Surface-preparation contractors strip paint from ship hulls and storage tanks. Today, people on scaffolds do it with hand lances. The contractors need a magnetic wall-climbing blasting crawler: a remotely driven machine that carries ultra-high-pressure water jets over the steel and sucks up water and paint, so that nothing falls into the dock.

It works outdoors in salt, spray and grit, at any heading and overhead. A fall-arrest line is always rigged. If power or suction fails, the crawler must stay where it is. No single fault may keep it driving or jetting after a stop.

We expect to sell 40 a year. Each should cost under €32,000 to build, with at most €12,000 of tooling. The maker is a special-machine builder with machining, sheet-metal, welding, rubber and assembly shops, and regular suppliers of castings, forgings, plastics, coatings, heat treatment and electronics.

| Need | Target or limit |
|---|---|
| Water from the site's pump | 2,965 bar, 45 L/min; 9/16 in coned tube, M26 x 1.5 gland |
| Suction | 3 in hose; at most 20 kPa of vacuum under the machine |
| Width stripped in one pass | 350 mm or more |
| Speed up a wall, pulling 60 kg of hose | 7.5 m/min or more |
| Surface | 15 mm plate or thicker; outside of shells from 7.5 m radius; 3 mm weld seams |
| Margin against slipping, wet paint (friction 0.5), no suction | 1.25 or more |
| Margin against pull-off, overhead | 4 or more |
| Working size | 1,150 x 630 x 370 mm |
| Mass without hoses | 80 kg |
| Supply | 96 V DC, 850 W, through 50 m of cable |
| Protection | IP65 |
| Life of rotating water parts | 1,500 h |

## Design

**What the wall and the water ask**

1. *Weight.* I size for 91 kg, which is what the pieces add up to, and not for the 80 kg aimed at. With 60 kg of hose the load is 151 kg, or 1.48 kN. On two wheels of 280 mm that is 1.48 kN x 0.14 m / 2 = 104 N m each. Seal drag, rolling and weld seams raise the design load to 210 N m.

2. *Jets.* At 2,965 bar, water leaves at about 770 m/s. 45 L/min then pushes back with 0.75 kg/s x 770 = 580 N. Overhead, 1.48 + 0.58 = 2.1 kN pulls the machine off.

**Holding on and still getting traction**

3. *A magnet pack under the frame, not magnetic wheels.* Bare steel rims on wet paint grip with perhaps 0.2, so a margin of 1.25 needs 9.3 kN on them. Rubber at 0.5 needs 3.7 kN. The magnets are permanent, because electromagnets let go with the power. Eight neodymium blocks, 80 x 60 x 30, sit under an 18 mm S235 yoke. I estimate 10 kN on 15 mm plate.

4. *The pack sits 62 mm behind the axle.* Nose down and backing up, vacuum and drag try to lift the tail with an estimated 530 N m. The pack alone answers with 10 kN x 0.062 = 620 N m. Under the axle it would give none. The price is load on the tail castor: when it leads, it takes 62/223 = 28% of the pull and the tyres keep 72%.

5. *Gap.* The pack's cover runs 7.9 mm off the steel, or about 6.5 mm with the tyres squeezed, and has 30° ramps. At 7.5 mm, a 3 mm seam on a curved shell would rub on the front ramp. The yoke's screws stand in slots, so the pack can be raised by up to 2.6 mm as the tyres wear; the drum above it allows no more.

**A head that follows curved steel**

6. *Two driven wheels, two omni wheels in front, a castor behind.* Four driven wheels would scrub in every turn and double the costliest bought parts. The omni wheels let the nose swing sideways.

7. *The head is hinged.* On a 7.5 m shell, a rigid frame standing on tyres and castor would hold its front wheels 631 x 944 / (2 x 7,500) = 40 mm off the steel. A free hinge with 10° each way cures that. Two 350 N gas springs press the nose down: 700 N x 0.123 m = 86 N m. Hand levers lock them: the springs' push passes 15 mm below the levers' pivots and holds the levers shut. Lifting the levers takes the load off, and the front pins can be drawn.

8. *The skirt floats.* An HDPE ring hangs on a rubber bellows, and its rear can fall 18 mm. Ten magnets draw it down, and ceramic skids carry their pull, so the rubber lip only seals. A relief valve limits the vacuum. Its spring holds about 35 N on a 62 mm mouth, less the 12 mm guide in its middle, so it should open near 12 kPa and be fully open near 16.5.

**Two drives between plates 268 mm apart**

9. *Strain wave gears.* Each drive has 134 mm. A three-stage planetary for this torque would take most of that before its motor is added. A size 40 strain wave set, 160 to 1, with a frameless motor, brake and encoder in line, ends 5 mm short of the middle. The motor's 2.4 N m x 160 at 65% efficiency gives 250 N m against 210, and the gear is rated 294.

10. *Bearing and brake.* The tyre's middle lies 23 mm outside the wheel bearing, so 6 kN tilts it with 138 N m. When the crawler drives level along a wall, half the weight pulls sideways at each tread and adds 0.74 kN x 0.14 m = 104 N m. One preloaded crossed roller bearing, 70 x 100 x 13, takes both in 13 mm of width: 6 + 2 x 242 / 84 + 0.44 x 0.74 = 12 kN, against 27.7 static. The spring-applied 2 N m brake holds 320 N m at the wheel, against 104.

**Sixteen jets in a closed head**

11. *The jets turn their own rotor.* Four bars tilted by 3.5° give 580 N x 0.061 x 0.1425 m = 5 N m. An eddy brake takes about 1.7 of it at an estimated 1,350 rpm. A motor would have to supply the other 3.3 N m, some 470 W. With 680 W for climbing, that breaks the 850 W limit.

12. *The pieces I make for the water path are 17-4PH stainless, hardened to yield at 1,170 MPa.* The plain bore of a spray bar sees about 1.75 x 297 = 520 MPa. Where nozzle holes cross it I estimate 1,120. These pieces are therefore autofrettaged and proved at 4,500 bar.

13. *Swivel.* Pressure on the 6 mm stem, less the jets' push, is 8.4 - 0.6 = 7.8 kN. Two 7205 bearings in tandem take it.

**Supply and stop**

14. Two 4 mm² cores, 50 m long, lose 13 V at the 30 A peak. Brakes and board get 48 V of their own from a cabinet on the ground. Two stop channels each set both brakes and, through a safety relay in that cabinet, dump the water. One stuck dump valve would keep the jets on, so the cabinet gets two, each on its own contact of the relay and each large enough for the full flow. The relay refuses the next start if either has stuck. All wiring runs from the tether's gland to a sealed rear box, and through a duct to the drives. No cable crosses a moving joint.

**Making 40 a year on little tooling**

- Side plates and the head's clamp rings and bands: 304, laser-cut; the bands are rolled and welded, the drives' seats milled.
- Towers, forks, levers and head plate: 6061 laser blanks, milled all round.
- Clevises, control box and magnet housing: 6061, milled from block.
- Rims, gear housings, shafts and swivel: turned; bearing seats on shafts are ground.
- Skirt ring: HDPE, routed from sheet.
- Bellows and tyres: the only moulded pieces, in NBR. The tread is pressed on its rim in a hand mould, so its grooves have 30° flanks.
- Bought: motors, gears, brakes, encoders, servo drives, bearings, magnets, gas springs, omni wheels, castor, nozzles and seal cartridge.

**Assembly and service**

1. Build each drive as a cartridge, and fit servo drives and board in the box.
2. Join drum, box, tubes, deck and towers between the side plates.
3. Lead the cables through the duct, plug in each drive and slide it home from outside.
4. Wire the tether, then shut inlet, box and hatch.
5. Add castor, magnet pack and wheels.
6. Put skirt, swivel, valve, suction stub, clevises, wheel arms and rotor on the head plate, in that order.
7. Pin the head to the towers; fit levers and gas springs.

A drive comes out after its wheel and ten M6 screws. The hatch comes off with the wheels on.

**Check against the brief**

- Water: connections met. Flow to be measured; sixteen 0.33 mm nozzles should pass about 0.7 x 63 = 44 L/min. Strength to be tested; the bars' crossings have only about 4% in hand. That is thin for parts that can burst, so sample bars must also stand the pump's starts and stops of 1,500 h. If they crack, the crossings need a stronger shape.
- Suction: 3 in stub met. The 20 kPa limit is to be tested at full flow, and so is whether all water and paint is caught, also overhead and on seams.
- Stripped width: met, 390 mm.
- Speed: to be tested together with the supply; 10 rpm x 0.88 m = 8.8 m/min.
- Surface: to be tested. When the crawler drives along a 7.5 m shell, the steel rises 2.3 mm between its tyres. With 3.5 kN on a tyre, the front of the cover's floor then clears about 3.9 mm, and with 6 kN about 3.2. The 0.2 mm over a 3 mm seam rests on an estimated squeeze, so that must be measured, and the pack raised before the tyres wear by as much. With the pack 0.4 mm lower it would clear only 2.8. The pull on 15 mm plate is to be tested, and each extra millimetre of gap costs about a ninth of it.
- Slipping: missed on paint over 0.15 mm thick, which most hulls carry. I estimate 1.29 with jets on, no vacuum and the castor leading. With the pack 0.4 mm lower it would be 1.4, but clearing the seam costs 10.5 x 0.4 / 9 = 0.47 kN of pull. That is 0.47 x 0.72 x 0.5 = 0.17 kN of grip, or 0.17 / 1.48 = 0.11 of the margin. A whole millimetre would leave only 1.12. Paint 0.15 mm thick would use up the 0.04 above the limit, so the pack needs larger magnets.
- Pull-off: missed; 10 / 2.1 = 4.8 holds only in a straight pull. Hose and jets pull ahead of the pack, and tip the frame about its castor. When that leads, they do so with 0.59 x 0.367 + 0.58 x 0.565 = 0.54 kN m, and the machine's own weight adds about 0.25. The pack answers with 10 x 0.161 = 1.6 kN m, a margin of about 2, and the skirt's magnets add too little to reach 4. The pack needs up to twice the pull, and tyres, bearings and seam clearance must then be worked out again.
- Size: met, 1,027 x 560 x 332 mm. The skirt can float 2 mm to either side. Open levers stand about 560 high, but only in service.
- Mass: missed, about 91 kg. Magnets, yoke and steel drives are the cost of the grip. Question to the buyer: will 91 kg do?
- Supply: to be tested. Climbing needs 440 W at the wheels, about 680 W at the motors, which leaves 170 W for losses, brakes and board.
- Staying put without power: met by calculation for the brakes; grip as above.
- Single-fault stop: missed so far, and to be tested together with the ground cabinet, which is still to be designed around its two dump valves.
- Fall-arrest line: missed so far. The four M8 eyes are rated 140 kg each for lifting, not for a fall. The frame needs an anchor made to catch 151 kg; its load has to be worked out with the line's shock absorber, and tested.
- IP65: to be tested.
- Salt and grit: to be tested. 17-4PH this hard can crack under load in salt water, so the sample bars must be cycled wet with it.
- Life: to be tested. With 0.57 x 7.8 = 4.4 kN on a pair rated about 25 kN, I expect 2,200 h from the bearings; spray bars, seals and nozzles are unproven. Seals and nozzles usually wear out sooner, so I must ask the buyer whether they may be changed in between.
- Cost and tooling: not costed; quotes must still show under €32,000 apiece and at most €12,000 of tooling. Laser blanks, two sets of rubber moulds, two drives instead of four, and bought castor and omni wheels serve them.

The fall anchor isn't in the model that follows yet. That anchor, the ground cabinet, the bars' cycling test, the larger magnets, the costing and the buyer's answers on mass and wear parts hold up its release.

design.py (build123d, millimetres) builds the pieces and their assembly, and ends with product, the parts list, where each made piece names the folder of its shop programs. Its other words: bodies: what moves as one, the first standing still; joins: how the copies of a body hold; joints: a tree, each at 0 in the pose drawn; stops: copies that meet at the end of a range; loops: pins that close a linkage; couples: gears, screws, belts and cables; rolls: how it runs on the floor; springs: their two ends; cables: drawn only; order: each copy with the way it comes from, and how far; show: about six seconds of the product at work; along: threaded on before the wire is fixed; yearly: how many are made in a year; spec: the ratings, loads, sizes and flows of such a product; drives: what moves each axis; tools: tool points with their payload; unit: two parts of one bought reducer or screw; tolerances: datums, sizes and fits that matter, by piece. Part 1 of 5:

FILE: design.py
"""Magnetic wall-climbing crawler with a closed ultra-high-pressure water blasting head."""
import math
from functools import cache

from build123d import *

# x runs along the axle to the left wheel, y to the tail, z away from the steel; the origin lies under the jet rotor.

# ---------------------------------------------------------------- shop standards
PITCH = {3: 0.5, 4: 0.7, 5: 0.8, 6: 1, 8: 1.25, 10: 1.5}
CLEAR = {3: 3.4, 4: 4.5, 5: 5.5, 6: 6.6, 8: 9, 10: 11}
CAP_HEAD = {3: 5.5, 4: 7, 5: 8.5, 6: 10, 8: 13, 10: 16}  # ISO 4762
CAP_KEY = {3: 2.5, 4: 3, 5: 4, 6: 5, 8: 6, 10: 8}
BUTTON_HEAD = {4: 7.6, 5: 9.5, 6: 10.5}  # ISO 7380
LOW_KEY = {4: 2.5, 5: 3, 6: 4, 8: 5}
SUNK = 2.24  # ISO 10642 head over its thread
WASHER = {6: (6.4, 12, 1.6), 8: (8.4, 16, 1.6)}  # ISO 7089
LOCK_NUT = {5: (8, 4.7, 6.2), 6: (10, 5.2, 7), 8: (13, 6.8, 9.2)}  # ISO 7040: flats, hexagon, height
WASHER_T = WASHER[8][2]
FINE = 1.5  # pitch of the threads on the water path and the gland
LEAD = 0.5  # lead-in chamfer
EDGE = 0.6  # chamfer round milled plates
TIGHT = 0.01  # k5 on a bearing's shaft
SLIP = 0.06  # play of a pilot, off the shaft
SNUG = 0.02  # play of the pilots that centre the strain wave set, which are fine-turned or ground to H6 and h6
BOND = 0.03  # gap for retaining compound
CORD = 2  # O-rings
GASKET_T, GASKET_SET = 2, 1.6  # as cut, as squeezed

# ---------------------------------------------------------------- frame
AXLE_Y, AXLE_Z = 342, 140
FRAME_X, SIDE_T = 134, 6  # inner face and thickness of the side plates
OUTER_X = FRAME_X + SIDE_T
TUBES = [(362, 267), (511, 264)]  # y, z of the top tubes
TUBE_D, TUBE_WALL, EAR_R = 35, 2, 23
PLUG_L, PLUG_COLLAR = 22, 6
ROD_Y, ROD_Z, FOOT_Z = 238, 198, 124  # cross rod, and the lower spacers under it
ROD_D, ROD_HOLE_D, SPACER_D, LOBE_R = 20, 20.2, 35, 19
SLEEVE_D, SLEEVE_NECK_D, SLEEVE_RING_D, SLEEVE_RING_AT, SLEEVE_RING_W = 34, 28, 46, 24, 5
POST_T, POST_FRONT, POST_TOP, POST_SLOPE, POST_FALL, POST_BACK, POST_LOW, POST_BEVEL = 60, -26, 18, 60, 4, 16, -36, 2  # hose post, about the cross rod
POST_NOSE, POST_NOSE_W, POST_SEAT, POST_SEAT_END = -51, 26, -2, -20  # the hoses' holder lies on the nose, between the two cheeks
KNOB_AT, KNOB_D, KNOB_H, KNOB_NECK_D, KNOB_NECK_H, KNOB_STUD = -40, 21, 15, 14, 2, (8, 16)
SADDLE_ARC, SADDLE_PLAY = 32, 0.2  # the post's tail sits astride the drum, so it can't turn on the rod
DECK_Y, DECK_Z, DECK_L, DECK_T, DECK_TILT = 300, 232, 120, 8, 4  # front top edge; it falls to the tail
HATCH_FROM, HATCH_TO = DECK_L + 1, 283  # over the control box
DECK_SCREWS, HATCH_SCREWS = (22, 100), (182, 252)  # those of the hatch lie clear of the tyres, so it comes off with the wheels on
DECK_HOLES, DECK_HOLE_D, DECK_HOLE_AT = (-45, -15, 15, 45), 12, 53
BUFFER_X, BUFFER_AT, BUFFER_D, BUFFER_H = 72, 78, 40, 18
DRUM_D, DRUM_WALL, DRUM_SEAT_D, DRUM_SEAT_L = 160, 4, 153, 54
DUCT_D, DUCT_BORE, DUCT_FROM, DUCT_L, DUCT_RING_AT = 30, 22, 73, 27, 21

# ---------------------------------------------------------------- wheel drive, from the wheel inwards
SHAFT_D, SHAFT_PITCH, SHAFT_COLLAR_D, SHAFT_COLLAR_W, SHAFT_PILOT_L, SHAFT_HOLLOW_D, SHAFT_HOLLOW_L = 70, 2, 78, 2, 6, 22, 40
WHEEL_BEARING, RACE_PCD, RACE_ROLLER = (70, 100, 13), 84.2, 4.9
SHAFT_NUT, SHAFT_NUT_NOSE = (92, 79, 15), 3  # KMFE 14: outside, face, width; its nose keeps it off the bearing's outer ring
WHEEL_SEAL = (75, 90, 8)
NOSE_D, NOSE_LIP_D = 124, 94
CAP_T, CAP_SPIGOT, CAP_GAP, CAP_PCD, CAP_SCREWS = 8, 3, 0.5, 112, 8  # the gap under the flange leaves the screws' whole pull to the bearing's ring
FLANGE_D, FLANGE_FLATS, FLANGE_T = 179, 157, 8  # it lies outside the side plate, so a drive comes out as a cartridge
HOUSING_PCD, HOUSING_SCREWS, HOUSING_STEP = 167, 10, 26
HOUSING_PILOT_L, HOUSING_RING_AT, CUP_ROOM_D = 21.4, 10, 104
SPLINE_D, SPLINE_W, SPLINE_PCD, SPLINE_SCREWS, SPLINE_PITCH_D = 135, 17, 120, 12, 101.6  # strain wave cup set, size 40
CUP_L, CUP_BOSS_D, CUP_BOSS_T, CUP_BORE, CUP_PCD, CUP_SCREWS, CUP_WASHER_D, CUP_WASHER_T = 28.6, 64, 8.5, 32, 50, 8, 76, 3
GENERATOR_HUB_D, GENERATOR_HUB_L, GENERATOR_BORE, RATIO = 31.4, 7.4, 14, 160
SHELL_D, SHELL_L, SHELL_FLANGE_T, SHELL_RELIEF, SHELL_WALL_AT, SHELL_BOSS_D = 102, 48, 6, 1.5, 41, 45
NOTCH_W, NOTCH_L = 10, 8  # way out for the motor's leads
SOCKET, SOCKET_FOOT, SOCKET_SCREWS, SOCKET_SEAT = (18, 18, 18), (30, 2), (25, 10), 50  # over the notch: body; length and thickness of its foot; place and pitch of its screws; the shell's flat
STATOR_D, STATOR_BORE, STATOR_L, STATOR_AT, STATOR_RIM, WINDING_L = 85, 63, 23, 11, 1.2, 5.5  # frameless motor 85 x 23
MAGNET_RING_D, MAGNET_RING_BORE, MAGNET_RING_OVER = 61.8, 51, 2
ROTOR_BEARING = (17, 35, 10)  # 6003
ROTOR_BEARINGS_AT, ROTOR_SHOULDER_D, ROTOR_LIP_D = (-3.5, 28), 21, 31
ROTOR_END_ROOM = 0.4  # behind the rear bearing, which is bonded where it comes to lie, so the shield's screws don't load the balls
SHIELD_T, SHIELD_SPIGOT, SHIELD_PCD, SHIELD_SCREWS = 5, 2, 93.5, 4
BRAKE_D, BRAKE_L, BRAKE_PCD, BRAKE_BORE, BRAKE_HUB_D, BRAKE_HUB_L, BRAKE_DISC_T = 76, 19, 66, 10, 18, 12, 3
ENCODER_D, ENCODER_L, ENCODER_BORE, ENCODER_PCD, ENCODER_EAR_T = 38, 9, 8, 46, 2
GENERATOR_KEY, GENERATOR_KEY_AT, GENERATOR_KEY_DEEP = (5, 16), 55, 3  # DIN 6885 A
BRAKE_KEY, BRAKE_KEY_AT, BRAKE_KEY_DEEP = (3, 10), -11, 1.8
END_WASHER = (5.3, 20, 1.5)
CUP_X = FRAME_X - 2  # output face of the flexspline
SPLINE_X = CUP_X - CUP_L
MOTOR_X = SPLINE_X - SPLINE_W - SHELL_L  # joint of motor shell and shield
HOUSING_X = SPLINE_X - HOUSING_PILOT_L
BEARING_X = OUTER_X + 18
CAP_X = BEARING_X + WHEEL_BEARING[2]
GENERATOR_AT = SHELL_L - GENERATOR_HUB_L
GENERATOR_END = SHELL_L + SPLINE_W

# ---------------------------------------------------------------- wheels
TYRE_D, TYRE_W, TYRE_X = 2 * AXLE_Z, 55, 160
TYRE_SHOULDER_D, TYRE_SHOULDER_W, TYRE_SIDE_D = 277, 3.5, 265
GROOVES, GROOVE_FLOOR, GROOVE_DEEP, GROOVE_WAVE, GROOVE_PHASE, CROWN_GROOVE = 24, 1.2, 3, 4.5, 2.5, 2
GROOVE_DRAFT = 30  # the tread is peeled out of a hand mould whose ring is in two halves
RIM_BORE, RIM_FLANGE_D, RIM_FLANGE_T, RIM_L, RIM_PCD = 206, 236, 4, 48, 220
RIM_D, RIM_EDGE = 264, 2  # the tread is 8 mm of rubber, 90 Shore A, on this core, and 3.5 kN squeeze it by 1.3
BEAD_BORE, BEAD_SEAT, BEAD_SQUEEZE = 228, 3, 0.5  # the tyre ring clamps the bead in a rebate of the rim, so that neither spray nor side thrust can peel the bond
WEB_D, WEB_T = 132, 10
RING_T, RING_SINK = 8, 5
SPOKE_X, SPOKE_T, SPOKE_W, SPOKES, SPOKE_PCD, SPOKE_ROOT_R = 186, 10, 15, 12, 153, 2.7
HUB_PCD, HUB_SCREWS, HUB_PHASE, HUB_BORE = 44, 6, 45, 22
DOWEL, DOWELS, DOWEL_PCD, DOWEL_OUT = (8, 20), 3, 56, 7  # they carry the wheel's torque, 7.6 kN each at its peak
DOWEL_PLAY, DOWEL_POSITION = 0.03, 0.02  # tight in the shaft, a slip fit in the spoke plate; both sets of holes are held to this position
WHEEL_PHASE = 19

# ---------------------------------------------------------------- magnets and tail
# Eight blocks, north and south in turn, pull 10 kN on 15 mm plate, and up to 12.5 on worn tyres. Robot, 60 kg of hose and the jets pull off with 2.1 kN. Under load the cover runs 6.5 mm clear of the steel, so that a 3 mm seam passes under it on a 7.5 m shell too.
# The castor stands far back, so the tyres keep 72% of the pull even when it leads. On a wet wall (friction 0.5) they then hold robot, hose and the lip's drag 1.5 times, 1.3 without vacuum, and 1.9 parked.
# The pack lies behind the axle, and keeps the tail down: nose down and backing up at 15 kPa, 780 N m hold it against 530 from vacuum, weight, hose and drag.
AIR_GAP, BLOCK, BLOCKS, BLOCK_WEB, PACK_Y = 8.9, (60, 80, 30), (4, 2), 4, AXLE_Y + 62
YOKE_L, YOKE_W, YOKE_T, YOKE_LEAD, YOKE_SCREWS = 2 * FRAME_X - 0.3, 188, 18, 1.5, (-64, -32, 0, 32, 64)
YOKE_LIFT = 2.6  # its screws stand at the foot of their slots; it is set higher by as much as the tyres wear, and then still clears the drum by 0.5
GRID_L, GRID_PLAY, GRID_RELIEF_D, GRID_RELIEFS, GRID_HOLES, GRID_SINK, RAMP_W, RAMP_ANGLE = 262, 0.3, 8.4, (BLOCK[0] - 6, BLOCK[1] - 6), (128, YOKE_W - 14), 5, 9, 30
STEP_LOW, STEPS = 16, [(14, 22), (9, 30), (4, 46)]  # the housing's stepped front: its underside, which the lip swings under, then reach and top of each step
FRONT_SCREWS = (-97, 0, 97)  # they hold the highest step on the yoke
COVER_T, COVER_H, COVER_FRONT_H = 1, 45, STEP_LOW - 0.5
COVER_SCREWS, COVER_FRONT_SCREWS, COVER_FRONT_AT = (-105, 0, 105), (-45, 45), 11
YOKE_Z = AIR_GAP + BLOCK[2]
CASTOR_Y, CASTOR_H, CASTOR_D, CASTOR_W, CASTOR_TRAIL = 610, 100, 65, 40, 45
CASTOR_PLATE, CASTOR_HOLES = (85, 100, 5), (60, 80)
POT_X, POT_GAP, POT_D, POT_H, POT_SINK, TAIL_POST_D = 108, 7, 60, 15, 7, 20

# ---------------------------------------------------------------- control box
BOX_Y, BOX_Z, BOX_L, BOX_H, BOX_WALL, BOX_FLOOR, BOX_CORNER = 507, CASTOR_H, 154, 86, 12, 18, 12
BOX_SCREWS = [(s * (BOX_L - BOX_WALL) / 2, z) for s, heights in ((-1, (10, 72)), (1, (48, 60, 72))) for z in heights]  # the rear ones pass the castor's load to the side plates
SHELF_W, SHELF_END, SHELF_R = CASTOR_PLATE[1] + 10, CASTOR_Y + CASTOR_HOLES[0] / 2 + 9 - BOX_Y, 12  # the floor runs on behind the box and carries the castor
LID_T = 4
LID_SCREWS = [(x, s * (BOX_L - BOX_WALL) / 2) for x in (-110, -55, 0, 55, 110) for s in (-1, 1)] + [(s * (FRAME_X - BOX_WALL / 2), y) for s in (-1, 1) for y in (-25, 38)]
SERVO, SERVO_HOLES, SERVO_BASE, SERVOS_AT = (56, 90, 24), (46, 82), 4, [(-32, 12), (-91, 12)]
BOARD, BOARD_HOLES, BOARD_AT, STANDOFF_H = (80, 96, 1.6), (72, 88), (48, 10), 8
BOARD_PLUGS = {"tether": (16, -38), "left drive": (17, 38), "right drive": (-17, 38), "left brake": (-14, -38), "right brake": (-25, -38)}
TERMINAL, TERMINAL_AT, TERMINAL_HOLES = (18, 40, 16), (107, -34), 12
EARTH_AT, EARTH_LUG_L, EARTH_LUG_T, EARTH_LUG_H = (68, -54), 10, 0.8, 10

# ---------------------------------------------------------------- cable inlet
INLET_Y, INLET_Z, INLET_R, INLET_T = 526, 61, 46, 34
INLET_NECK, INLET_TOP, INLET_SPUR, INLET_SPUR_W, INLET_SPUR_TURN = (-32, 36), 77, 76, 32, -24
INLET_ROOM_R, INLET_BOSS_R, INLET_FLOOR, CHANNEL_Y, CHANNEL_W = 29, 7, 6, -6, 22
PASSAGE_Z, PASSAGE_D, PASSAGE_BORE = 63, 16, 13
INLET_SCREWS = [(-17, 8), (CHANNEL_Y, 33)]
INLET_LID_SCREW = (-25, 68)
INLET_LID_R, INLET_LID_T, INLET_LID_BACK, INLET_SLOT = 35, 5, 49, (20, 50, 11, 28)
ANGLE_T, ANGLE_W, ANGLE_L, ANGLE_DROP, ANGLE_SCREW_Y, ANGLE_SCREW_X, ANGLE_EYE_Z = 3, 39, 52, 27, 27, 9, -13
GLAND_D, GLAND_FLATS, GLAND_H, TETHER_D = 20, 25, 30, 11

# ---------------------------------------------------------------- towers, levers and struts
HINGE_Y, HINGE_Z, HINGE_PIN_D = 195, 168, 10
PITCH_RANGE = 10
TOWER_X, TOWER_T, TOWER_R = 102, 12, 16
BUSH_FLANGE_T = 1
PIVOT_Y, PIVOT_Z, PIN_D = 213, 316, 8
STRUT_PIN_Y, STRUT_PIN_Z = 176, 290
LEVER_GAP, LEVER_T, LEVER_R, LEVER_PLAY, LEVER_RANGE = 30, 10, 11, 0.2, 90
LEVER_RIDE = 12  # how far the struts lift the shut levers when the nose is right up
LEVER_HOLES, LEVER_HOLE_D = [(-17, -14), (-49, -43)], 5
SCALLOPS, SCALLOP_FIRST, SCALLOP_STEP, SCALLOP_R, SCALLOP_DEEP = 4, 11, 17, 6.5, 4
GRIP_D, GRIP_ALONG, PIN_SPACER_D = 20, 198, 14
STRUT_D, STRUT_ROD_D, STRUT_TUBE_FROM, STRUT_TUBE_TO, STRUT_STROKE = 18, 8, 26, 203, 150
PISTON_D, PISTON_L = 15, 6
EYE_D, EYE_T, BALL_D, BALL_W, EYE_SHANK = 22, 9, 16, 12, 36
QUICK_PIN_L, BAIL_WIRE, BAIL_AT = 34, 2, -5
CLEVIS_WALL, CLEVIS_SLOT, CLEVIS_NOSE, CLEVIS_R, CLEVIS_BASE, CLEVIS_BASE_END = 12, 14.4, -111, 21, 8, -20
CLEVIS_SCREWS = (-99, -73)
CLEVIS_HOLES, CLEVIS_HOLE_AT, CLEVIS_HOLE_D = (120, 180), 16, 3
JAW_AT, JAW_R, HEEL_FLAT, HEEL_R, MOUTH, MOUTH_R = -26, 8, (-22, -28), 3, (-17, -16.5), 5.5  # between the cheeks, the end of the clevis's base meets the tower's jaw and heel at the ends of the pitch

# ---------------------------------------------------------------- head
PLATE_D, PLATE_Z, PLATE_T, PLATE_PCD, PLATE_SCREWS = 392, 130, 10, 356, 14
COVERED_SCREWS = (2, 5, 8, 9, 12, 13)  # these lie under clevises and arm blocks, and are countersunk
TOP_Z = PLATE_Z + PLATE_T
BELLOWS_WALL, BELLOWS_FLANGE_T, BELLOWS_TOP_BORE, BELLOWS_FOOT_D = 2.8, 2.6, 332, 473.6
BULGE_AT, BULGE_Z, BULGE_R, BULGE_FROM, BULGE_TO, BULGE_RIBS, RIB_H, SEAM_H = 208, 85, 34, 100, -80, 30, 0.4, 0.8
WAIST_D, WAIST_Z, FOOT_RIBS = 424, 44, 6
SKIRT_DROP, SKIRT_RISE = 2.2, 1.8
CLAMP_BORE, CLAMP_D, CLAMP_T, SHROUD_D, SHROUD_T, SHROUD_H = 336, 382, 5, 375, 1.5, 65
WAIST_RING_D, WAIST_RING_BORE, WAIST_RING_T, HOOP_WIRE = 416, 368, 3, 6  # ring and hoop keep the bellows open under vacuum
GUARD_T, GUARD_H = 2, 42  # a band round the rotor; it guides the skirt, and keeps it and the rubber off the bars
GUARD_FOOT_D, GUARD_FOOT_T, GUARD_FOOT_ARC = 429, 3, 90  # only at the front, beside the omni wheels, a foot hooks under the clamp segments; sides and rear are free to fall
SKIRT_D, SKIRT_H, SKIRT_BORE, SKIRT_LEDGE, SKIRT_PCD, SKIRT_SCREWS = 530, 20, 434, 10, 452, 16
SEGMENTS, SEGMENT_W, SEGMENT_T, SEGMENT_ARC, SKIRT_FLOAT = 8, 22, 4, 34, 2
FINGER_W, FINGER_H, FINGER_RELIEF = 24, 19, (4, 9)  # each segment has a finger bent up, which slides on the guard and still laps it by 8 at the full drop
# Overhead and without vacuum, jets and weight lift the head with 167 N m. Gas springs (85 N m) and the magnets in the skirt's front (245 N m on painted steel, 140 on a 3 mm weld) hold it down.
# Four more, at the sides and the rear, draw the skirt down on curved steel and bend its ring to the curve, with or without vacuum.
SKIRT_MAGNET, FRONT_MAGNETS, SKIRT_MAGNET_PCD, SKIRT_MAGNET_STEP = (50, 20, 15), 6, 500, 13  # north and south in turn
SKIRT_MAGNET_TURNS = [(k - (FRONT_MAGNETS - 1) / 2) * SKIRT_MAGNET_STEP for k in range(FRONT_MAGNETS)] + [90, 180 - SKIRT_MAGNET_STEP, 180 + SKIRT_MAGNET_STEP, 270]  # from the front
SKIRT_MAGNETS = len(SKIRT_MAGNET_TURNS)
SKID_D, SKID_T, SKID_PLAY = 20, 3, 0.25  # a ceramic skid under each magnet stands flush in the lip and bears its pull, so the rubber only seals
POCKET_PLAY, POCKET_RELIEF_D, POCKET_RELIEFS = 0.5, 6, (SKIRT_MAGNET[0] - 3.5, SKIRT_MAGNET[1] - 3.5)
BACKING_D, BACKING_T = 534, 4
LIP_D, LIP_T, LIP_SCALLOPS, LIP_CREST_R, LIP_DIP, LIP_PHASE, LIP_HOLE_D = 560, 2, 20, 50, 12, 5, 11
SKIRT_Z = LIP_T + BACKING_T
FOOT_FLANGE_Z = SKIRT_Z + SKIRT_LEDGE
CLAMP_Z = PLATE_Z - BELLOWS_FLANGE_T - CLAMP_T
GUARD_Z = CLAMP_Z - SHROUD_H - WAIST_RING_T - GUARD_H
HOOP_R = BULGE_AT + BULGE_R - BELLOWS_WALL - HOOP_WIRE / 2

# ---------------------------------------------------------------- forks and omni wheels
OMNI_X, OMNI_Y, OMNI_D = 142, -289, 100
OMNI_Z = OMNI_D / 2
OMNI_ROW, OMNI_HUB_D, OMNI_HUB_L, OMNI_PHASE, ROLLER_D, ROLLER_L, ROLLER_PIN = 15, 32, 62, 43, 29, 52, 6
FORK_GAP, FORK_T, FORK_H, FORK_END, FORK_BOSS_R, FORK_BEND_R, FORK_THROAT_R, FORK_BLEND_R = 64, 10, 27, -36, 26, 62, 36, 40
FORK_LEG = (-15, 11)
LUG_Y, LUG_Z, LUG_R = -178, 192, 12
FORK_SPACER_AT, FORK_SPACER_D = (-4, 59), 16
OUTER_SCREWS, INNER_SCREWS = (-82, -47), (-130, -92)
ARM_BLOCK_FRONT, ARM_BLOCK_H, ARM_SCREW_Y, ARM_SCREW_SINK, EYE_Y = -142, 22, -95, 5, -53
ARM_UNDER_SCREW = (124, -66)
OMNI_AXLE_D, OMNI_BEARING = 15, (12, 28, 8)  # 6001
OMNI_SEAT_D = OMNI_BEARING[1] + BOND
AXLE_CAP_T, AXLE_CAP_PCD, AXLE_CAP_PHASE = 2.5, 38, 6

# ---------------------------------------------------------------- swivel and jet rotor
SWIVEL_D, SWIVEL_TOP, SWIVEL_LOW, SWIVEL_PILOT_D = 70, 255, 97, 66
SWIVEL_FLANGE_D, SWIVEL_FLANGE_TOP, SWIVEL_PCD = 102, 15, 86
SWIVEL_SHIM_T = 2  # it sets the nozzles 17 off the steel: 15 without it, 19 with a second one for tight tanks
SWIVEL_BEARING, SWIVEL_BEARINGS_Z, SWIVEL_SEAL = (25, 52, 15), (110, 125, 165), (25, 40, 7)  # two 7205 in tandem share 7.8 kN of thrust and last 2200 h; a 6205 above
SWIVEL_CAP_THREAD, SWIVEL_CAP_T, SWIVEL_CAP_BORE, INLET_THREAD, PORT_THREAD = 58, 6, 44, 42, 26
LEAK_SEAL, LEAK_SEAL_Z, LEAK_D, LEAK_TOP = (32, 45, 7), 180.5, 41, 193  # a lip seal on the spindle's collar keeps what the cartridge leaks out of the bearings
WEEP_D, DRAINS, DRAIN_Z, DRAIN_TURN, DRAIN_SLOPE, DRAIN_L = 3, 4, 184, -75, 25, 17  # the chamber over that seal drains four ways, so one hole is low at every heading
DRAIN_SPOT_D, DRAIN_SPOT = 5, 1.3  # a spot face starts the drill
INLET_WEEP_Z, INLET_WEEP_TURN, INLET_WEEP_L = 225, -10, 15
CARTRIDGE_D, CARTRIDGE_Z, CARTRIDGE_L, CARTRIDGE_RECESS_D = 30, 197, 22, 22  # the water presses its two seals on the stems of spindle and inlet
INLET_NOSE_L, INLET_PILOT_L, INLET_VENT_AT = 9, 4, 9
PORT_L, PORT_FLOOR, PORT_SEAT_D, SPANNER_PCD = 16, 21, 11, 34  # for a 9/16 in coned tube and its gland
VENT_D = 2  # weep hole between the cone and the thread of a port
DUST_CAP_D, DUST_CAP_H, DUST_CAP_FACETS = 34, 10, 12
STEM_D, STEM_BORE, STEM_IN, SPINDLE_COLLAR_L = 6, 3.2, 9, 9
SPINDLE_BORE, SPINDLE_BORE_L, SPINDLE_TIP_D = 5, 48, 8  # the water parts the cone with 15 kN; it is made up with 20 (80 N m), 650 MPa on its tip
SPINDLE_THREAD, SPINDLE_THREAD_L, SPINDLE_FLATS, SPINDLE_FLATS_Z = 20, 15, 22, (77, 89)  # a crowfoot spanner holds the flats from below, between the bars
CIRCLIP = (23.9, 1.2, 1.3)  # DIN 471 25: groove, ring, groove width
COPPER_T, SLEEVE_SHIM = 1.6, (42, 51.95, 1)  # DIN 988; the shims reach the faces of the outer rings
COPPER_PRESS = 0.08  # the sleeve is pressed in, so it passes the brake's torque and heat to the housing also when that is hot
CAGE_FLATS, CAGE_POLES, CAGE_MAGNET, CAGE_LAND_D, CAGE_LAND_L = 36, 10, (5, 10, 20), 32, 2  # radial poles on a steel core; they brake with 1.7 N m at 1350 rpm
SPACER_BAND = 0.02  # plus or minus, on the lengths of cage and sleeve, so the thrust stays off the upper bearing
HUB_D, HUB_FLATS, HUB_H, HUB_NECK_D, HUB_TOP, HUB_FLOOR, HUB_WAY_D, HUB_SEAT_D = 90, 84, 34, 36, 73, 20, 6, 14
HUB_BALL_Z = 1  # the way ends in a ball just over the bars' bores, so it has no corner; the crossings see 980 MPa
HUB_PIN_HOLE, HUB_PIN_PCD, HUB_VENT_AT, NECK_VENT_TURN = (8, 8), 66, 22, 135  # its flat underside lies above the nozzles, and those above the guard's foot
BAR_Z, BAR_D, BAR_BORE, BAR_FLAT, BAR_FLOOR, BAR_SEAT_D, BAR_TIP_D, BAR_NECK_D, BAR_NECK_L, BAR_THREAD_L = 35, 30, 3, 13.5, 18, 9, 6, 14, 40, 21
BAR_TILT = -3.5  # 5 N m of jet reaction: 1350 rpm against the water's swirl, the eddy brake, air and seals, the way that tightens the hub
KEEPER_PCD, KEEPER_W, KEEPER_T = 152, 20, 4  # the ring is screwed on a flat of each bar, and so sets and holds the tilt
COLLAR_D, COLLAR_L, COLLAR_AT, BAR_GLAND_AT, BAR_GLAND_L, BAR_GLAND_FLATS, BAR_GLAND_HEX = 20, 14, 5, 6, 30, 27, 10  # coned-and-threaded fitting for 14 mm tube
BAR_PLUG_D, BAR_PLUG_PITCH, BAR_PLUG_L, BAR_PLUG_SEAT, PLUG_VENT_AT = 8, 1, 8, 11, 9.8
SWEPT_D, NOZZLE_STEP, NOZZLES = 390, 30, 4
WATER_BAR, PROOF_BAR = 2965, 4500  # each piece of the water path is autofrettaged and proved at the higher one
LONG_BAR_L, SHORT_BAR_L, BAR_FLAT_FROM = 184, 180, 56  # from the floor of the port; the tips run 3.5 inside the guard
NOZZLE_CANT, CANT_FACE, CANT_FACE_D = 20, 13, 13  # the outermost jets lean outwards, so the bars are shorter than upright jets would need
NOZZLE_D, NOZZLE_PITCH, NOZZLE_L, NOZZLE_TAP_L, NOZZLE_FLOOR = 6, 0.75, 4, 5.2, 6.5
NOZZLE_SEAT_D, NOZZLE_TIP_D, NOZZLE_WAY_D, NOZZLE_WAY_L = 4.6, 3, 2.2, 13  # it seals on its tip, ahead of the thread, against 2.1 kN
CONE, MALE_CONE = math.tan(math.radians(30)), math.tan(math.radians(29))  # a 58 deg cone seals on a line in its 60 deg seat

# ---------------------------------------------------------------- relief valve and suction stub
VALVE_Y, VALVE_D, VALVE_H, VALVE_FLANGE_D, VALVE_FLANGE_T, VALVE_PCD = -121, 86, 54, 108, 9, 97
BRIDGE_W, BRIDGE_H, BRIDGE_TOP_D, BRIDGE_FOOT_D, VALVE_MOUTH_D = 16, 12, 70, 78, 62
VALVE_BORE, VALVE_LID_T, VALVE_PORT_D, STUB_PORT_D, PORT_PILOT = 78, 8, 84, 76, 3
DISC_D, DISC_T, DISC_HUB_D, DISC_HUB_L, VALVE_LIFT, STEM_HOLE_D, GUIDE_D = 66, 4, 16, 22, 8, 8.5, 12
SPRING_D, SPRING_WIRE, SPRING_COILS, SPRING_FREE, SPRING_WASHER = 21, 1.6, 5, 52, (8.4, 24, 2)
STUB_Y, STUB_D, STUB_FOOT_D, STUB_BORE, STUB_H, STUB_FOOT_H = 122, 78, 80, 72, 63, 26  # for 3 in hose
STUB_FLANGE_D, STUB_FLANGE_T, STUB_PCD, STUB_RIBS, STUB_RIB_STEP = 104, 6, 92, 11, 3
DISC_Z = TOP_Z + VALVE_H - VALVE_LID_T - GASKET_T  # top of the disc
SPRING_L = DISC_HUB_L + VALVE_LIFT
SPRING_Z = DISC_Z - DISC_T - SPRING_L

# ---------------------------------------------------------------- worked out
STRUT_X = OMNI_X - FORK_GAP / 2 + 1 + BALL_W / 2  # front eye, beside the lug
STRUT_L = math.dist((TOWER_X, STRUT_PIN_Y, STRUT_PIN_Z), (STRUT_X, LUG_Y, LUG_Z))
STRUT_PIN_OPEN = Vector(0, PIVOT_Y, PIVOT_Z) + Vector(TOWER_X, STRUT_PIN_Y - PIVOT_Y, STRUT_PIN_Z - PIVOT_Z).rotate(Axis.X, -LEVER_RANGE)
STRUT_OUT = (STRUT_PIN_OPEN - Vector(STRUT_X, LUG_Y, LUG_Z)).length - STRUT_L  # the open lever lets the gas spring run right out, and that is its stop
STRUT_SLOPE = math.atan2(STRUT_PIN_Z - LUG_Z, STRUT_PIN_Y - LUG_Y)
GRIP_RISE = (STRUT_D + GRIP_D) / 2  # the grip lies on the strut and stops the lever past centre
GRIP_Y = STRUT_PIN_Y - GRIP_ALONG * math.cos(STRUT_SLOPE) - GRIP_RISE * math.sin(STRUT_SLOPE)
GRIP_Z = STRUT_PIN_Z - GRIP_ALONG * math.sin(STRUT_SLOPE) + GRIP_RISE * math.cos(STRUT_SLOPE)
STEM_TOP = CARTRIDGE_Z + STEM_IN
CAGE_Z = SWIVEL_BEARINGS_Z[1] + SWIVEL_BEARING[2]
CAGE_L = SWIVEL_BEARINGS_Z[2] - CAGE_Z
COPPER_L = CAGE_L - 2 * SLEEVE_SHIM[2]
LONG_JETS = [SWEPT_D / 2 - BAR_FLOOR - k * NOZZLE_STEP for k in range(NOZZLES)]  # where they strike, along a bar from the floor of its port
SHORT_JETS = [at - NOZZLE_STEP / 2 for at in LONG_JETS]  # they run between those of the long bars
UP, DOWN = (Align.CENTER, Align.CENTER, Align.MIN), (Align.CENTER, Align.CENTER, Align.MAX)
FLIP = Rot(180, 0, 0)


# ================================================================ sketches and features
def polar(r, degrees):
    return r * math.cos(math.radians(degrees)), r * math.sin(math.radians(degrees))


def belt(*wheels):
    """The outline of a belt round circles (x, y, r), anticlockwise; r < 0 is a hollow, 0 a corner."""
    spans = []
    for (x0, y0, r0), (x1, y1, r1) in zip(wheels, wheels[1:] + wheels[:1]):
        way = math.atan2(y1 - y0, x1 - x0) + math.asin((r0 - r1) / math.hypot(x1 - x0, y1 - y0))
        nx, ny = math.sin(way), -math.cos(way)
        spans.append(((x0 + r0 * nx, y0 + r0 * ny), (x1 + r1 * nx, y1 + r1 * ny), (-ny, nx), r1))
    with BuildSketch() as outline:
        with BuildLine():
            for (start, end, way, r), following in zip(spans, spans[1:] + spans[:1]):
                Line(start, end)
                if r:
                    TangentArc(end, following[0], tangent=way)
        make_face()
    return outline.sketch


def half_section(*corners):
    """Half the section of a round piece through corners (diameter, z) or (diameter, z, chamfer)."""
    points, outline = [Vector(c[0] / 2, c[1]) for c in corners], []
    for k, (corner, point) in enumerate(zip(corners, points)):
        neighbours = (points[k - 1], points[(k + 1) % len(points)])
        outline += [point + (n - point).normalized() * corner[2] for n in neighbours] if len(corner) > 2 else [point]
    with BuildSketch(Plane.XZ) as section:
        with BuildLine():
            Polyline(*outline, close=True)
        make_face()
    return section.sketch


def blind(d, depth):
    Cylinder(d / 2, depth, align=DOWN, mode=Mode.SUBTRACT)


def drilled(d, depth, point):
    """A blind hole that ends in the drill's point."""
    blind(d, depth)
    with Locations((0, 0, -depth)):
        Cone(0, d / 2, d / 2 / math.tan(math.radians(point / 2)), align=DOWN, mode=Mode.SUBTRACT)


def tapped(d, depth, pitch=None):
    """A blind thread, drilled two pitches deeper."""
    pitch = pitch or PITCH[d]
    blind(d, depth)
    blind(round(d - pitch, 1), depth + 2 * pitch)


def reamed(d, depth):
    """A blind hole for a dowel, drilled 1 deeper."""
    blind(d, depth)
    blind(round(d - 0.2, 1), depth + 1)


def male_cone(seat, tip, root):
    """The two corners of a sealing cone; z = 0 is the mouth of its seat."""
    depth = (seat - tip) / 2 / CONE
    return (tip, -depth), (root, (root - tip) / 2 / MALE_CONE - depth)


def coned(seat, bore):
    Cone(bore / 2, seat / 2, (seat - bore) / 2 / CONE, align=DOWN, mode=Mode.SUBTRACT)


def countersunk(d):
    Hole(CLEAR[d] / 2)
    Cone(0, SUNK * d / 2, SUNK * d / 2, align=DOWN, mode=Mode.SUBTRACT)


def rims(part):
    """The outer edges of a plate's two faces."""
    faces = part.faces().filter_by(Plane.XY).sort_by(Axis.Z)
    return faces[0].outer_wire().edges() + faces[-1].outer_wire().edges()


def keyway(key, deep):
    """The pocket of a round-ended key, along x, down from the shaft's skin."""
    with BuildPart() as pocket:
        with BuildSketch(Plane.XY.offset(-deep)):
            SlotOverall(key[1], key[0])
        extrude(amount=key[0])
    return pocket.part


def across(x, y, z, way=1, turn=0):
    """A place whose z runs across the robot, whose y points up."""
    return Plane((x, y, z), (0, way, 0), (way, 0, 0)).location * Rot(0, 0, turn)


def facing(point, way):
    return Plane(point, z_dir=way).location


def on_axle(side, x, turn=0):
    """A place on the axle whose z points outwards, whose x points to the tail."""
    return across(side * x, AXLE_Y, AXLE_Z, side, turn + 90 * (1 - side))


def circle(pcd, count, start=0):
    return [Rot(0, 0, start + k * 360 / count) * Pos(pcd / 2, 0, 0) for k in range(count)]


def housing_screw_places():
    """A fan of screws to the front, and one to the tail."""
    half = HOUSING_SCREWS // 2
    return [Rot(0, 0, end + (k - half // 2) * HOUSING_STEP) * Pos(HOUSING_PCD / 2, 0, 0) for end in (0, 180) for k in range(half)]


def grid(pitches):
    return [Pos(i * pitches[0] / 2, j * pitches[1] / 2, 0) for i in (-1, 1) for j in (-1, 1)]


def on_deck(lengths):
    """y and z of places in the deck's middle plane."""
    return [tuple((DECK * Pos(0, length, -DECK_T / 2)).position)[1:] for length in lengths]


DECK = Pos(0, DECK_Y, DECK_Z) * Rot(-DECK_TILT, 0, 0)


# ================================================================ frame
def make_side_plate():
    """Drawn about the axle."""
    def at(y, z, r=0):
        return y - AXLE_Y, z - AXLE_Z, r

    (front_y, front_z), (rear_y, rear_z) = TUBES
    with BuildPart() as plate:
        extrude(belt(at(ROD_Y, FOOT_Z, LOBE_R), at(248, 72, -20), at(318, 44, 10), at(476, 44, 10), at(560, 72, 10), at(620, 112, 6), at(626, 130, 6), at(612, 191, 7),
                     at(578, 214, -10), at(552, 218, 10), at(rear_y + EAR_R + 10, 242, -10), at(rear_y, rear_z, EAR_R), at(rear_y - EAR_R - 11, 243, -10), at(front_y + EAR_R + 11, 247, -10),
                     at(front_y, front_z, EAR_R), at(front_y - EAR_R - 9, 243, -8), at(312, 224, 11), at(280, 228, -16), at(ROD_Y, ROD_Z, LOBE_R), at(205, 161, -24)), SIDE_T)
        Hole(DRUM_SEAT_D / 2)
        chamfer(plate.edges().filter_by(GeomType.CIRCLE).filter_by(lambda e: abs(e.radius - DRUM_SEAT_D / 2) < 0.001), 1)
        with Locations(*housing_screw_places()):
            Hole(6 / 2)  # M6
        with Locations(*[at(y, z) for y, z in TUBES + [(ROD_Y, ROD_Z), (ROD_Y, FOOT_Z)]]):
            Hole(CLEAR[8] / 2)
        with BuildSketch():
            with Locations(*[at(PACK_Y + y, YOKE_Z + (YOKE_T + YOKE_LIFT) / 2) for y in YOKE_SCREWS]):
                SlotCenterToCenter(YOKE_LIFT, CLEAR[8], rotation=90)
        extrude(amount=SIDE_T, mode=Mode.SUBTRACT)
        with Locations(*[at(BOX_Y + y, BOX_Z + z) for y, z in BOX_SCREWS]):
            Hole(CLEAR[6] / 2)
        with Locations(*[at(y, z) for y, z in on_deck(DECK_SCREWS + HATCH_SCREWS)]):
            Hole(CLEAR[4] / 2)
        with Locations(at(INLET_Y, INLET_Z)):  # both plates can take the cable inlet
            with Locations((CHANNEL_Y, PASSAGE_Z)):
                Hole(PASSAGE_D / 2)
            with Locations(*INLET_SCREWS):
                Hole(6 / 2)  # M6
    return plate.part


@cache
def make_top_tube():
    with BuildPart() as tube:
        Cylinder(TUBE_D / 2, 2 * (FRAME_X - PLUG_COLLAR))
        Hole(TUBE_D / 2 - TUBE_WALL)
    return tube.part


@cache
def make_tube_plug():
    spigot = TUBE_D - 2 * TUBE_WALL - 0.3
    with BuildPart() as plug:
        revolve(half_section((0, 0), (TUBE_D, 0, LEAD), (TUBE_D, -PLUG_COLLAR), (spigot, -PLUG_COLLAR), (spigot, -PLUG_L, 1), (0, -PLUG_L)), Axis.Z)
        Hole(8 / 2)  # M8; it vents the tube for welding
    return plug.part


def make_cross_rod():
    d, end = ROD_D, FRAME_X - 0.3  # short of the side plates, so that its screws clamp what it carries
    with BuildPart() as rod:
        revolve(half_section((0, -end), (d, -end, 1), (d, end, 1), (0, end)), Axis.Z)
        with Locations(Pos(0, 0, end), FLIP * Pos(0, 0, end)):
            tapped(8, 16)
    return rod.part


def make_tower_spacer(bore=ROD_HOLE_D):
    length = FRAME_X - TOWER_X - TOWER_T / 2
    with BuildPart() as spacer:
        revolve(half_section((bore, 0, LEAD), (SPACER_D, 0, LEAD), (SPACER_D, length, LEAD), (bore, length, LEAD)), Axis.Z)
    return spacer.part


def make_foot_spacer():
    return make_tower_spacer(8.5)


def make_cross_sleeve():
    bore, length, ring = ROD_HOLE_D, TOWER_X - (TOWER_T + POST_T) / 2, SLEEVE_RING_AT + SLEEVE_RING_W
    with BuildPart() as sleeve:
        revolve(half_section((bore, 0, LEAD), (SLEEVE_NECK_D, 0, LEAD), (SLEEVE_NECK_D, SLEEVE_RING_AT), (SLEEVE_RING_D, SLEEVE_RING_AT, LEAD), (SLEEVE_RING_D, ring, LEAD), (SLEEVE_D, ring),
                             (SLEEVE_D, length, LEAD), (bore, length, LEAD)), Axis.Z)
    return sleeve.part


def make_hose_post():
    """A wedge, drawn about the cross rod; the knob clamps the holder of the two hoses on its nose."""
    drum, saddle = Vector(AXLE_Y - ROD_Y, AXLE_Z - ROD_Z), DRUM_D / 2 + SADDLE_PLAY
    horns = [drum - drum.normalized().rotate(Axis.Z, s * SADDLE_ARC / 2) * saddle for s in (1, -1)]
    chin = (POST_NOSE, POST_TOP - (POST_FRONT - POST_NOSE) * math.tan(math.radians(POST_SLOPE)))
    with BuildPart() as post:
        with BuildSketch():
            Polygon((POST_BACK, POST_TOP - POST_FALL), (POST_FRONT, POST_TOP), chin, (POST_NOSE, POST_LOW), *[(horn.X, horn.Y) for horn in horns], align=None)
            with Locations(drum):
                Circle(saddle, mode=Mode.SUBTRACT)
        extrude(amount=POST_T / 2, both=True)
        chamfer(rims(post), POST_BEVEL)
        with Locations((POST_NOSE, POST_LOW + POST_BEVEL)):
            Box(POST_SEAT_END - POST_NOSE, POST_SEAT - POST_LOW - POST_BEVEL, POST_NOSE_W, align=(Align.MIN, Align.MIN, Align.CENTER))
        with BuildSketch(Plane.ZX.offset(POST_SEAT)):
            with Locations((0, POST_SEAT_END)):
                RectangleRounded(POST_NOSE_W, POST_T, 6.5, align=(Align.CENTER, Align.MAX))
        extrude(amount=POST_T, mode=Mode.SUBTRACT)
        Hole(ROD_HOLE_D / 2)
        with Locations(facing((KNOB_AT, POST_SEAT, 0), (0, 1, 0))):
            tapped(KNOB_STUD[0], KNOB_STUD[1] + 2)
    return post.part


def make_hose_knob():
    """z = 0 bears on the work."""
    d, length = KNOB_STUD
    with BuildPart() as knob:
        with BuildSketch(Plane.XZ):
            with Locations((0, (KNOB_H + KNOB_NECK_H) / 2)):
                SlotOverall(KNOB_D, KNOB_H - KNOB_NECK_H)
            split(bisect_by=Plane.YZ)
        revolve(axis=Axis.Z)
        revolve(half_section((0, -length), (d, -length, LEAD), (d, 0), (KNOB_NECK_D, 0), (KNOB_NECK_D, KNOB_H / 2), (0, KNOB_H / 2)), Axis.Z)
    return knob.part

def make_deck():
    with BuildPart() as deck:
        Box(2 * FRAME_X, DECK_L, DECK_T, align=(Align.CENTER, Align.MIN, Align.MAX))
        with Locations(*[(x, DECK_HOLE_AT) for x in DECK_HOLES]):
            Hole(DECK_HOLE_D / 2)
        with Locations((BUFFER_X, BUFFER_AT), (-BUFFER_X, BUFFER_AT)):
            Hole(8 / 2)  # M8
        with Locations(*[facing((s * FRAME_X, y, -DECK_T / 2), (s, 0, 0)) for s in SIDES for y in DECK_SCREWS]):
            tapped(4, 12)
    return deck.part


def make_hatch():
    with BuildPart() as hatch:
        with Locations((0, HATCH_FROM)):
            Box(2 * FRAME_X - 0.3, HATCH_TO - HATCH_FROM, DECK_T, align=(Align.CENTER, Align.MIN, Align.MAX))
        with Locations(*[facing((s * (FRAME_X - 0.15), y, -DECK_T / 2), (s, 0, 0)) for s in SIDES for y in HATCH_SCREWS]):
            tapped(4, 12)
    return hatch.part


def make_drum():
    bore, seat = DRUM_D - 2 * DRUM_WALL, FRAME_X - DRUM_SEAT_L
    with BuildPart() as drum:
        revolve(half_section((DRUM_D, -FRAME_X, LEAD), (DRUM_D, FRAME_X, LEAD), (DRUM_SEAT_D, FRAME_X, 1), (DRUM_SEAT_D, seat), (bore, seat - 1), (bore, 1 - seat), (DRUM_SEAT_D, -seat),
                             (DRUM_SEAT_D, -FRAME_X, 1)), Axis.Z)
        with Locations(facing((DRUM_D / 2, 0, 0), (1, 0, 0))):
            blind(DUCT_D, 3 * DRUM_WALL)
    return drum.part


def make_duct():
    d, groove = DUCT_D - 0.1, DUCT_D - 1.55 * CORD
    with BuildPart() as duct:
        revolve(half_section((DUCT_BORE, 0, 1), (d, 0, LEAD), (d, DUCT_RING_AT - 1.5), (groove, DUCT_RING_AT - 1.5), (groove, DUCT_RING_AT + 1.5), (d, DUCT_RING_AT + 1.5), (d, DUCT_L, LEAD),
                             (DUCT_BORE, DUCT_L, 1)), Axis.Z)
    return duct.part


# ================================================================ wheel drive
def make_gear_housing():
    """Holds the circular spline and the wheel's bearing; z = 0 is the end inside the drum."""
    d, groove, wall, ring = DRUM_SEAT_D - 0.1, DRUM_SEAT_D - 1.55 * CORD, CUP_X + 1 - HOUSING_X, FRAME_X - HOUSING_RING_AT - HOUSING_X
    flange, seat, end = OUTER_X - HOUSING_X, BEARING_X - HOUSING_X, CAP_X + CAP_SPIGOT - CAP_GAP - HOUSING_X
    with BuildPart() as housing:
        revolve(half_section((SPLINE_D, 0, LEAD), (d, 0, 1), (d, ring - 1.5), (groove, ring - 1.5), (groove, ring + 1.5), (d, ring + 1.5), (d, flange), (FLANGE_D, flange, LEAD),
                             (FLANGE_D, flange + FLANGE_T, LEAD), (NOSE_D, flange + FLANGE_T), (NOSE_D, end, LEAD), (WHEEL_BEARING[1], end, LEAD), (WHEEL_BEARING[1], seat), (NOSE_LIP_D, seat),
                             (NOSE_LIP_D, wall), (CUP_ROOM_D, wall), (CUP_ROOM_D, HOUSING_PILOT_L, LEAD), (SPLINE_D, HOUSING_PILOT_L)), Axis.Z)
        Box(2 * FLANGE_D, FLANGE_FLATS, 4 * end, mode=Mode.INTERSECT)
        with Locations(*[Pos(0, 0, HOUSING_PILOT_L) * p * FLIP for p in circle(SPLINE_PCD, SPLINE_SCREWS, 15)]):
            tapped(6, 14)
        with Locations(*housing_screw_places()):
            Hole(CLEAR[6] / 2)
        with Locations(*[Pos(0, 0, end) * p for p in circle(CAP_PCD, CAP_SCREWS)]):
            tapped(4, 10)
    return housing.part


def make_bearing_cap():
    """Its spigot clamps the bearing's split outer ring, and so preloads it; its flange stays clear of the housing."""
    spigot, end, bore = WHEEL_BEARING[1] - SLIP, CAP_SPIGOT + CAP_T, WHEEL_SEAL[1] - 3
    with BuildPart() as cap:
        revolve(half_section((NOSE_LIP_D, 0), (spigot, 0, LEAD), (spigot, CAP_SPIGOT), (NOSE_D, CAP_SPIGOT, LEAD), (NOSE_D, end, LEAD), (WHEEL_SEAL[1], end, LEAD), (WHEEL_SEAL[1], end - WHEEL_SEAL[2]),
                             (bore, end - WHEEL_SEAL[2]), (bore, 1), (NOSE_LIP_D, 1)), Axis.Z)
        with Locations(*[Pos(0, 0, end) * p for p in circle(CAP_PCD, CAP_SCREWS)]):
            Hole(CLEAR[4] / 2)
            blind(8, 5)
    return cap.part


def dowel_places():
    return circle(DOWEL_PCD, DOWELS, HUB_PHASE + 180 / HUB_SCREWS)


def make_wheel_shaft():
    """z = 0 is the face that the flexspline bolts to."""
    d, pilot, root, track = SHAFT_D + TIGHT, CUP_BORE - SNUG, SHAFT_D - 1.5 * SHAFT_PITCH, WHEEL_SEAL[0]
    seat, collar, end = BEARING_X - CUP_X, CAP_X - CUP_X, SPOKE_X - CUP_X
    with BuildPart() as shaft:
        revolve(half_section((0, -SHAFT_PILOT_L), (pilot, -SHAFT_PILOT_L, LEAD), (pilot, 0), (CUP_BOSS_D, 0), (CUP_BOSS_D, 2), (SHAFT_D, 2, 1.5), (SHAFT_D, seat - 3), (root, seat - 3), (root, seat),
                             (d, seat + 1), (d, collar), (SHAFT_COLLAR_D, collar), (SHAFT_COLLAR_D, collar + SHAFT_COLLAR_W), (track, collar + SHAFT_COLLAR_W), (track, end, 1), (HUB_BORE - SLIP, end),
                             (HUB_BORE - SLIP, end + SHAFT_PILOT_L, LEAD), (0, end + SHAFT_PILOT_L)), Axis.Z)
        with Locations(Pos(0, 0, -SHAFT_PILOT_L) * FLIP):
            blind(SHAFT_HOLLOW_D, SHAFT_HOLLOW_L)
        with Locations(*[p * FLIP for p in circle(CUP_PCD, CUP_SCREWS)]):
            tapped(10, 16)
        with Locations(*[Pos(0, 0, end) * p for p in circle(HUB_PCD, HUB_SCREWS, HUB_PHASE)]):
            tapped(8, 16)
        with Locations(*[Pos(0, 0, end) * p for p in dowel_places()]):
            reamed(DOWEL[0], DOWEL[1] - DOWEL_OUT)
    return shaft.part


def make_shaft_nut():
    """z = 0 bears on the inner ring; its own M6 screw locks it on the shaft's thread."""
    d, face, width = SHAFT_NUT
    with BuildPart() as nut:  # the locking screw lies flush and isn't drawn
        revolve(half_section((SHAFT_D, 0), (face, 0), (face, SHAFT_NUT_NOSE), (d, SHAFT_NUT_NOSE, LEAD), (d, width, LEAD), (SHAFT_D, width)), Axis.Z)
        with PolarLocations(d / 2, 4):
            Box(7, 8, 3 * width, mode=Mode.SUBTRACT)  # for a hook spanner
    return nut.part


def make_race(d, way):
    """A ring of the crossed roller bearing, the outer (way 1) or the inner (-1); the rollers are drawn as one ridge on the inner."""
    width, reach, gap = WHEEL_BEARING[2], RACE_ROLLER * math.sqrt(2), RACE_PCD + way * 0.5
    foot = max(gap, RACE_PCD)
    track = [(foot, (width + reach) / 2), (foot + reach, width / 2), (foot, (width - reach) / 2)]
    if way < 0:
        track = [(gap, track[0][1]), *track, (gap, track[-1][1])]
    with BuildPart() as ring:
        revolve(half_section((gap, 0), (d, 0, EDGE), (d, width, EDGE), (gap, width), *track), Axis.Z)
    return ring.part


def make_cup_washer():
    with BuildPart() as washer:
        Cylinder(CUP_WASHER_D / 2, CUP_WASHER_T, align=UP)
        Hole(SHAFT_HOLLOW_D / 2)
        with PolarLocations(CUP_PCD / 2, CUP_SCREWS):
            Hole(CLEAR[10] / 2)
    return washer.part


def make_motor_shell():
    """z = 0 is the open end, where the shield sits."""
    flange, floor, lip = SHELL_L - SHELL_FLANGE_T, SHELL_L - SHELL_RELIEF, ROTOR_BEARINGS_AT[1] + ROTOR_BEARING[2]
    bore, room, hub = STATOR_D + 0.05, STATOR_D - 2 * STATOR_RIM, GENERATOR_HUB_D + 1.6
    with BuildPart() as shell:
        revolve(half_section((bore, 0, LEAD), (SHELL_D, 0, LEAD), (SHELL_D, flange), (SPLINE_D - SNUG, flange), (SPLINE_D - SNUG, SHELL_L, LEAD), (CUP_ROOM_D, SHELL_L), (CUP_ROOM_D, floor), (hub, floor),
                             (hub, lip + 2), (ROTOR_LIP_D, lip + 2), (ROTOR_LIP_D, lip), (ROTOR_BEARING[1] + BOND, lip), (ROTOR_BEARING[1] + BOND, ROTOR_BEARINGS_AT[1], LEAD), (SHELL_BOSS_D, ROTOR_BEARINGS_AT[1]),
                             (SHELL_BOSS_D, SHELL_WALL_AT), (room, SHELL_WALL_AT), (room, STATOR_AT + STATOR_L), (bore, STATOR_AT + STATOR_L)), Axis.Z)
        with Locations(*circle(SPLINE_PCD, SPLINE_SCREWS, 15)):
            Hole(CLEAR[6] / 2)
        with Locations(*[p * FLIP for p in circle(SHIELD_PCD, SHIELD_SCREWS, 45)]):
            tapped(4, 9)
        with Locations((STATOR_D / 2 + 4, 0, 0)):
            Box(20, NOTCH_W, NOTCH_L, align=UP, mode=Mode.SUBTRACT)
        with Locations((SOCKET_SEAT, 0, 0)):
            Box(SHELL_D, SHELL_D, SOCKET_FOOT[0] + 1, align=(Align.MIN, Align.CENTER, Align.MIN), mode=Mode.SUBTRACT)
        with Locations(*socket_screw_places()):
            tapped(3, 5)
    return shell.part


def socket_screw_places(off=0):
    return [facing((SOCKET_SEAT + off, s * SOCKET_SCREWS[1] / 2, SOCKET_SCREWS[0]), (1, 0, 0)) for s in SIDES]


def make_drive_socket():
    """Drawn on the motor shell, with its plug in: motor, Hall sensors, brake and encoder part here."""
    with BuildPart() as socket:
        with Locations((SOCKET_SEAT, 0, 0)):
            Box(*SOCKET, align=(Align.MIN, Align.CENTER, Align.MIN))
            Box(SOCKET_FOOT[1], SOCKET[1], SOCKET_FOOT[0], align=(Align.MIN, Align.CENTER, Align.MIN))
        with Locations(*socket_screw_places()):
            Hole(CLEAR[3] / 2)
    return socket.part


def make_motor_shield():
    """Carries the rear bearing; the brake's disc rubs on its back."""
    seat, boss, spigot = ROTOR_BEARINGS_AT[0] - ROTOR_END_ROOM, ROTOR_BEARINGS_AT[0] + ROTOR_BEARING[2], STATOR_D
    with BuildPart() as shield:
        revolve(half_section((ROTOR_LIP_D, -SHIELD_T), (SHELL_D, -SHIELD_T, LEAD), (SHELL_D, 0, LEAD), (spigot, 0), (spigot, SHIELD_SPIGOT, LEAD), (SHELL_BOSS_D, SHIELD_SPIGOT), (SHELL_BOSS_D, boss, LEAD),
                             (ROTOR_BEARING[1] + BOND, boss, LEAD), (ROTOR_BEARING[1] + BOND, seat), (ROTOR_LIP_D, seat)), Axis.Z)
        with Locations(*circle(SHIELD_PCD, SHIELD_SCREWS, 45)):
            Hole(CLEAR[4] / 2)
        with Locations(*circle(BRAKE_PCD, 3, 60)):
            Hole(4 / 2)  # M4
    return shield.part


def make_rotor_shaft():
    """z = 0 lies in the joint of shell and shield."""
    seat, carrier, tail, end = ROTOR_BEARING[0] + TIGHT, MAGNET_RING_BORE - BOND, -SHIELD_T - BRAKE_L, GENERATOR_END - 0.5
    rear, front, ring = ROTOR_BEARINGS_AT[0] + ROTOR_BEARING[2], ROTOR_BEARINGS_AT[1], STATOR_AT - MAGNET_RING_OVER
    with BuildPart() as shaft:
        revolve(half_section((0, tail - 7), (ENCODER_BORE - BOND, tail - 7, LEAD), (ENCODER_BORE - BOND, tail - 0.5), (BRAKE_BORE + TIGHT, tail - 0.5, 0.3), (BRAKE_BORE + TIGHT, -SHIELD_T), (seat, -SHIELD_T, LEAD),
                             (seat, rear), (ROTOR_SHOULDER_D, rear), (ROTOR_SHOULDER_D, rear + 1), (carrier + 4, rear + 1), (carrier + 4, ring), (carrier, ring), (carrier, front - 1.5, 1),
                             (ROTOR_SHOULDER_D, front - 1.5), (ROTOR_SHOULDER_D, front), (seat, front), (seat, GENERATOR_AT, LEAD), (GENERATOR_BORE - 0.02, GENERATOR_AT), (GENERATOR_BORE - 0.02, end, LEAD),
                             (0, end)), Axis.Z)
        with Locations((0, 0, end)):
            tapped(5, 10)
        for key, deep, d, z in ((GENERATOR_KEY, GENERATOR_KEY_DEEP, GENERATOR_BORE, GENERATOR_KEY_AT), (BRAKE_KEY, BRAKE_KEY_DEEP, BRAKE_BORE, BRAKE_KEY_AT)):
            with Locations(key_place(d, z)):
                add(keyway(key, deep), mode=Mode.SUBTRACT)
    return shaft.part


def key_place(d, z):
    return Plane((0, d / 2, z), (0, 0, 1), (0, 1, 0)).location


def make_circular_spline():
    with BuildPart() as ring:  # the fine teeth are drawn as smooth faces
        revolve(half_section((SPLINE_PITCH_D + 0.2, 0), (SPLINE_D - SNUG, 0, 1), (SPLINE_D - SNUG, -SPLINE_W, 1), (SPLINE_PITCH_D + 0.2, -SPLINE_W)), Axis.Z)
        with Locations(*circle(SPLINE_PCD, SPLINE_SCREWS, 15)):
            Hole(CLEAR[6] / 2)
    return ring.part


def make_flexspline():
    d, wall, boss = SPLINE_PITCH_D - 0.7, 1.2, CUP_L - CUP_BOSS_T
    with BuildPart() as cup:
        revolve(half_section((CUP_BORE, CUP_L), (CUP_BOSS_D, CUP_L), (CUP_BOSS_D, CUP_L - 0.6), (d - wall, CUP_L - 0.6, 4), (d - wall, wall), (d, 0), (d, -SPLINE_W), (d - 3 * wall, -SPLINE_W),
                             (d - 3 * wall, CUP_L - 1.8, 3.4), (CUP_BOSS_D, CUP_L - 1.8), (CUP_BOSS_D, boss), (CUP_BORE, boss)), Axis.Z)
        with PolarLocations(CUP_PCD / 2, CUP_SCREWS):
            Hole(CLEAR[10] / 2)
    return cup.part
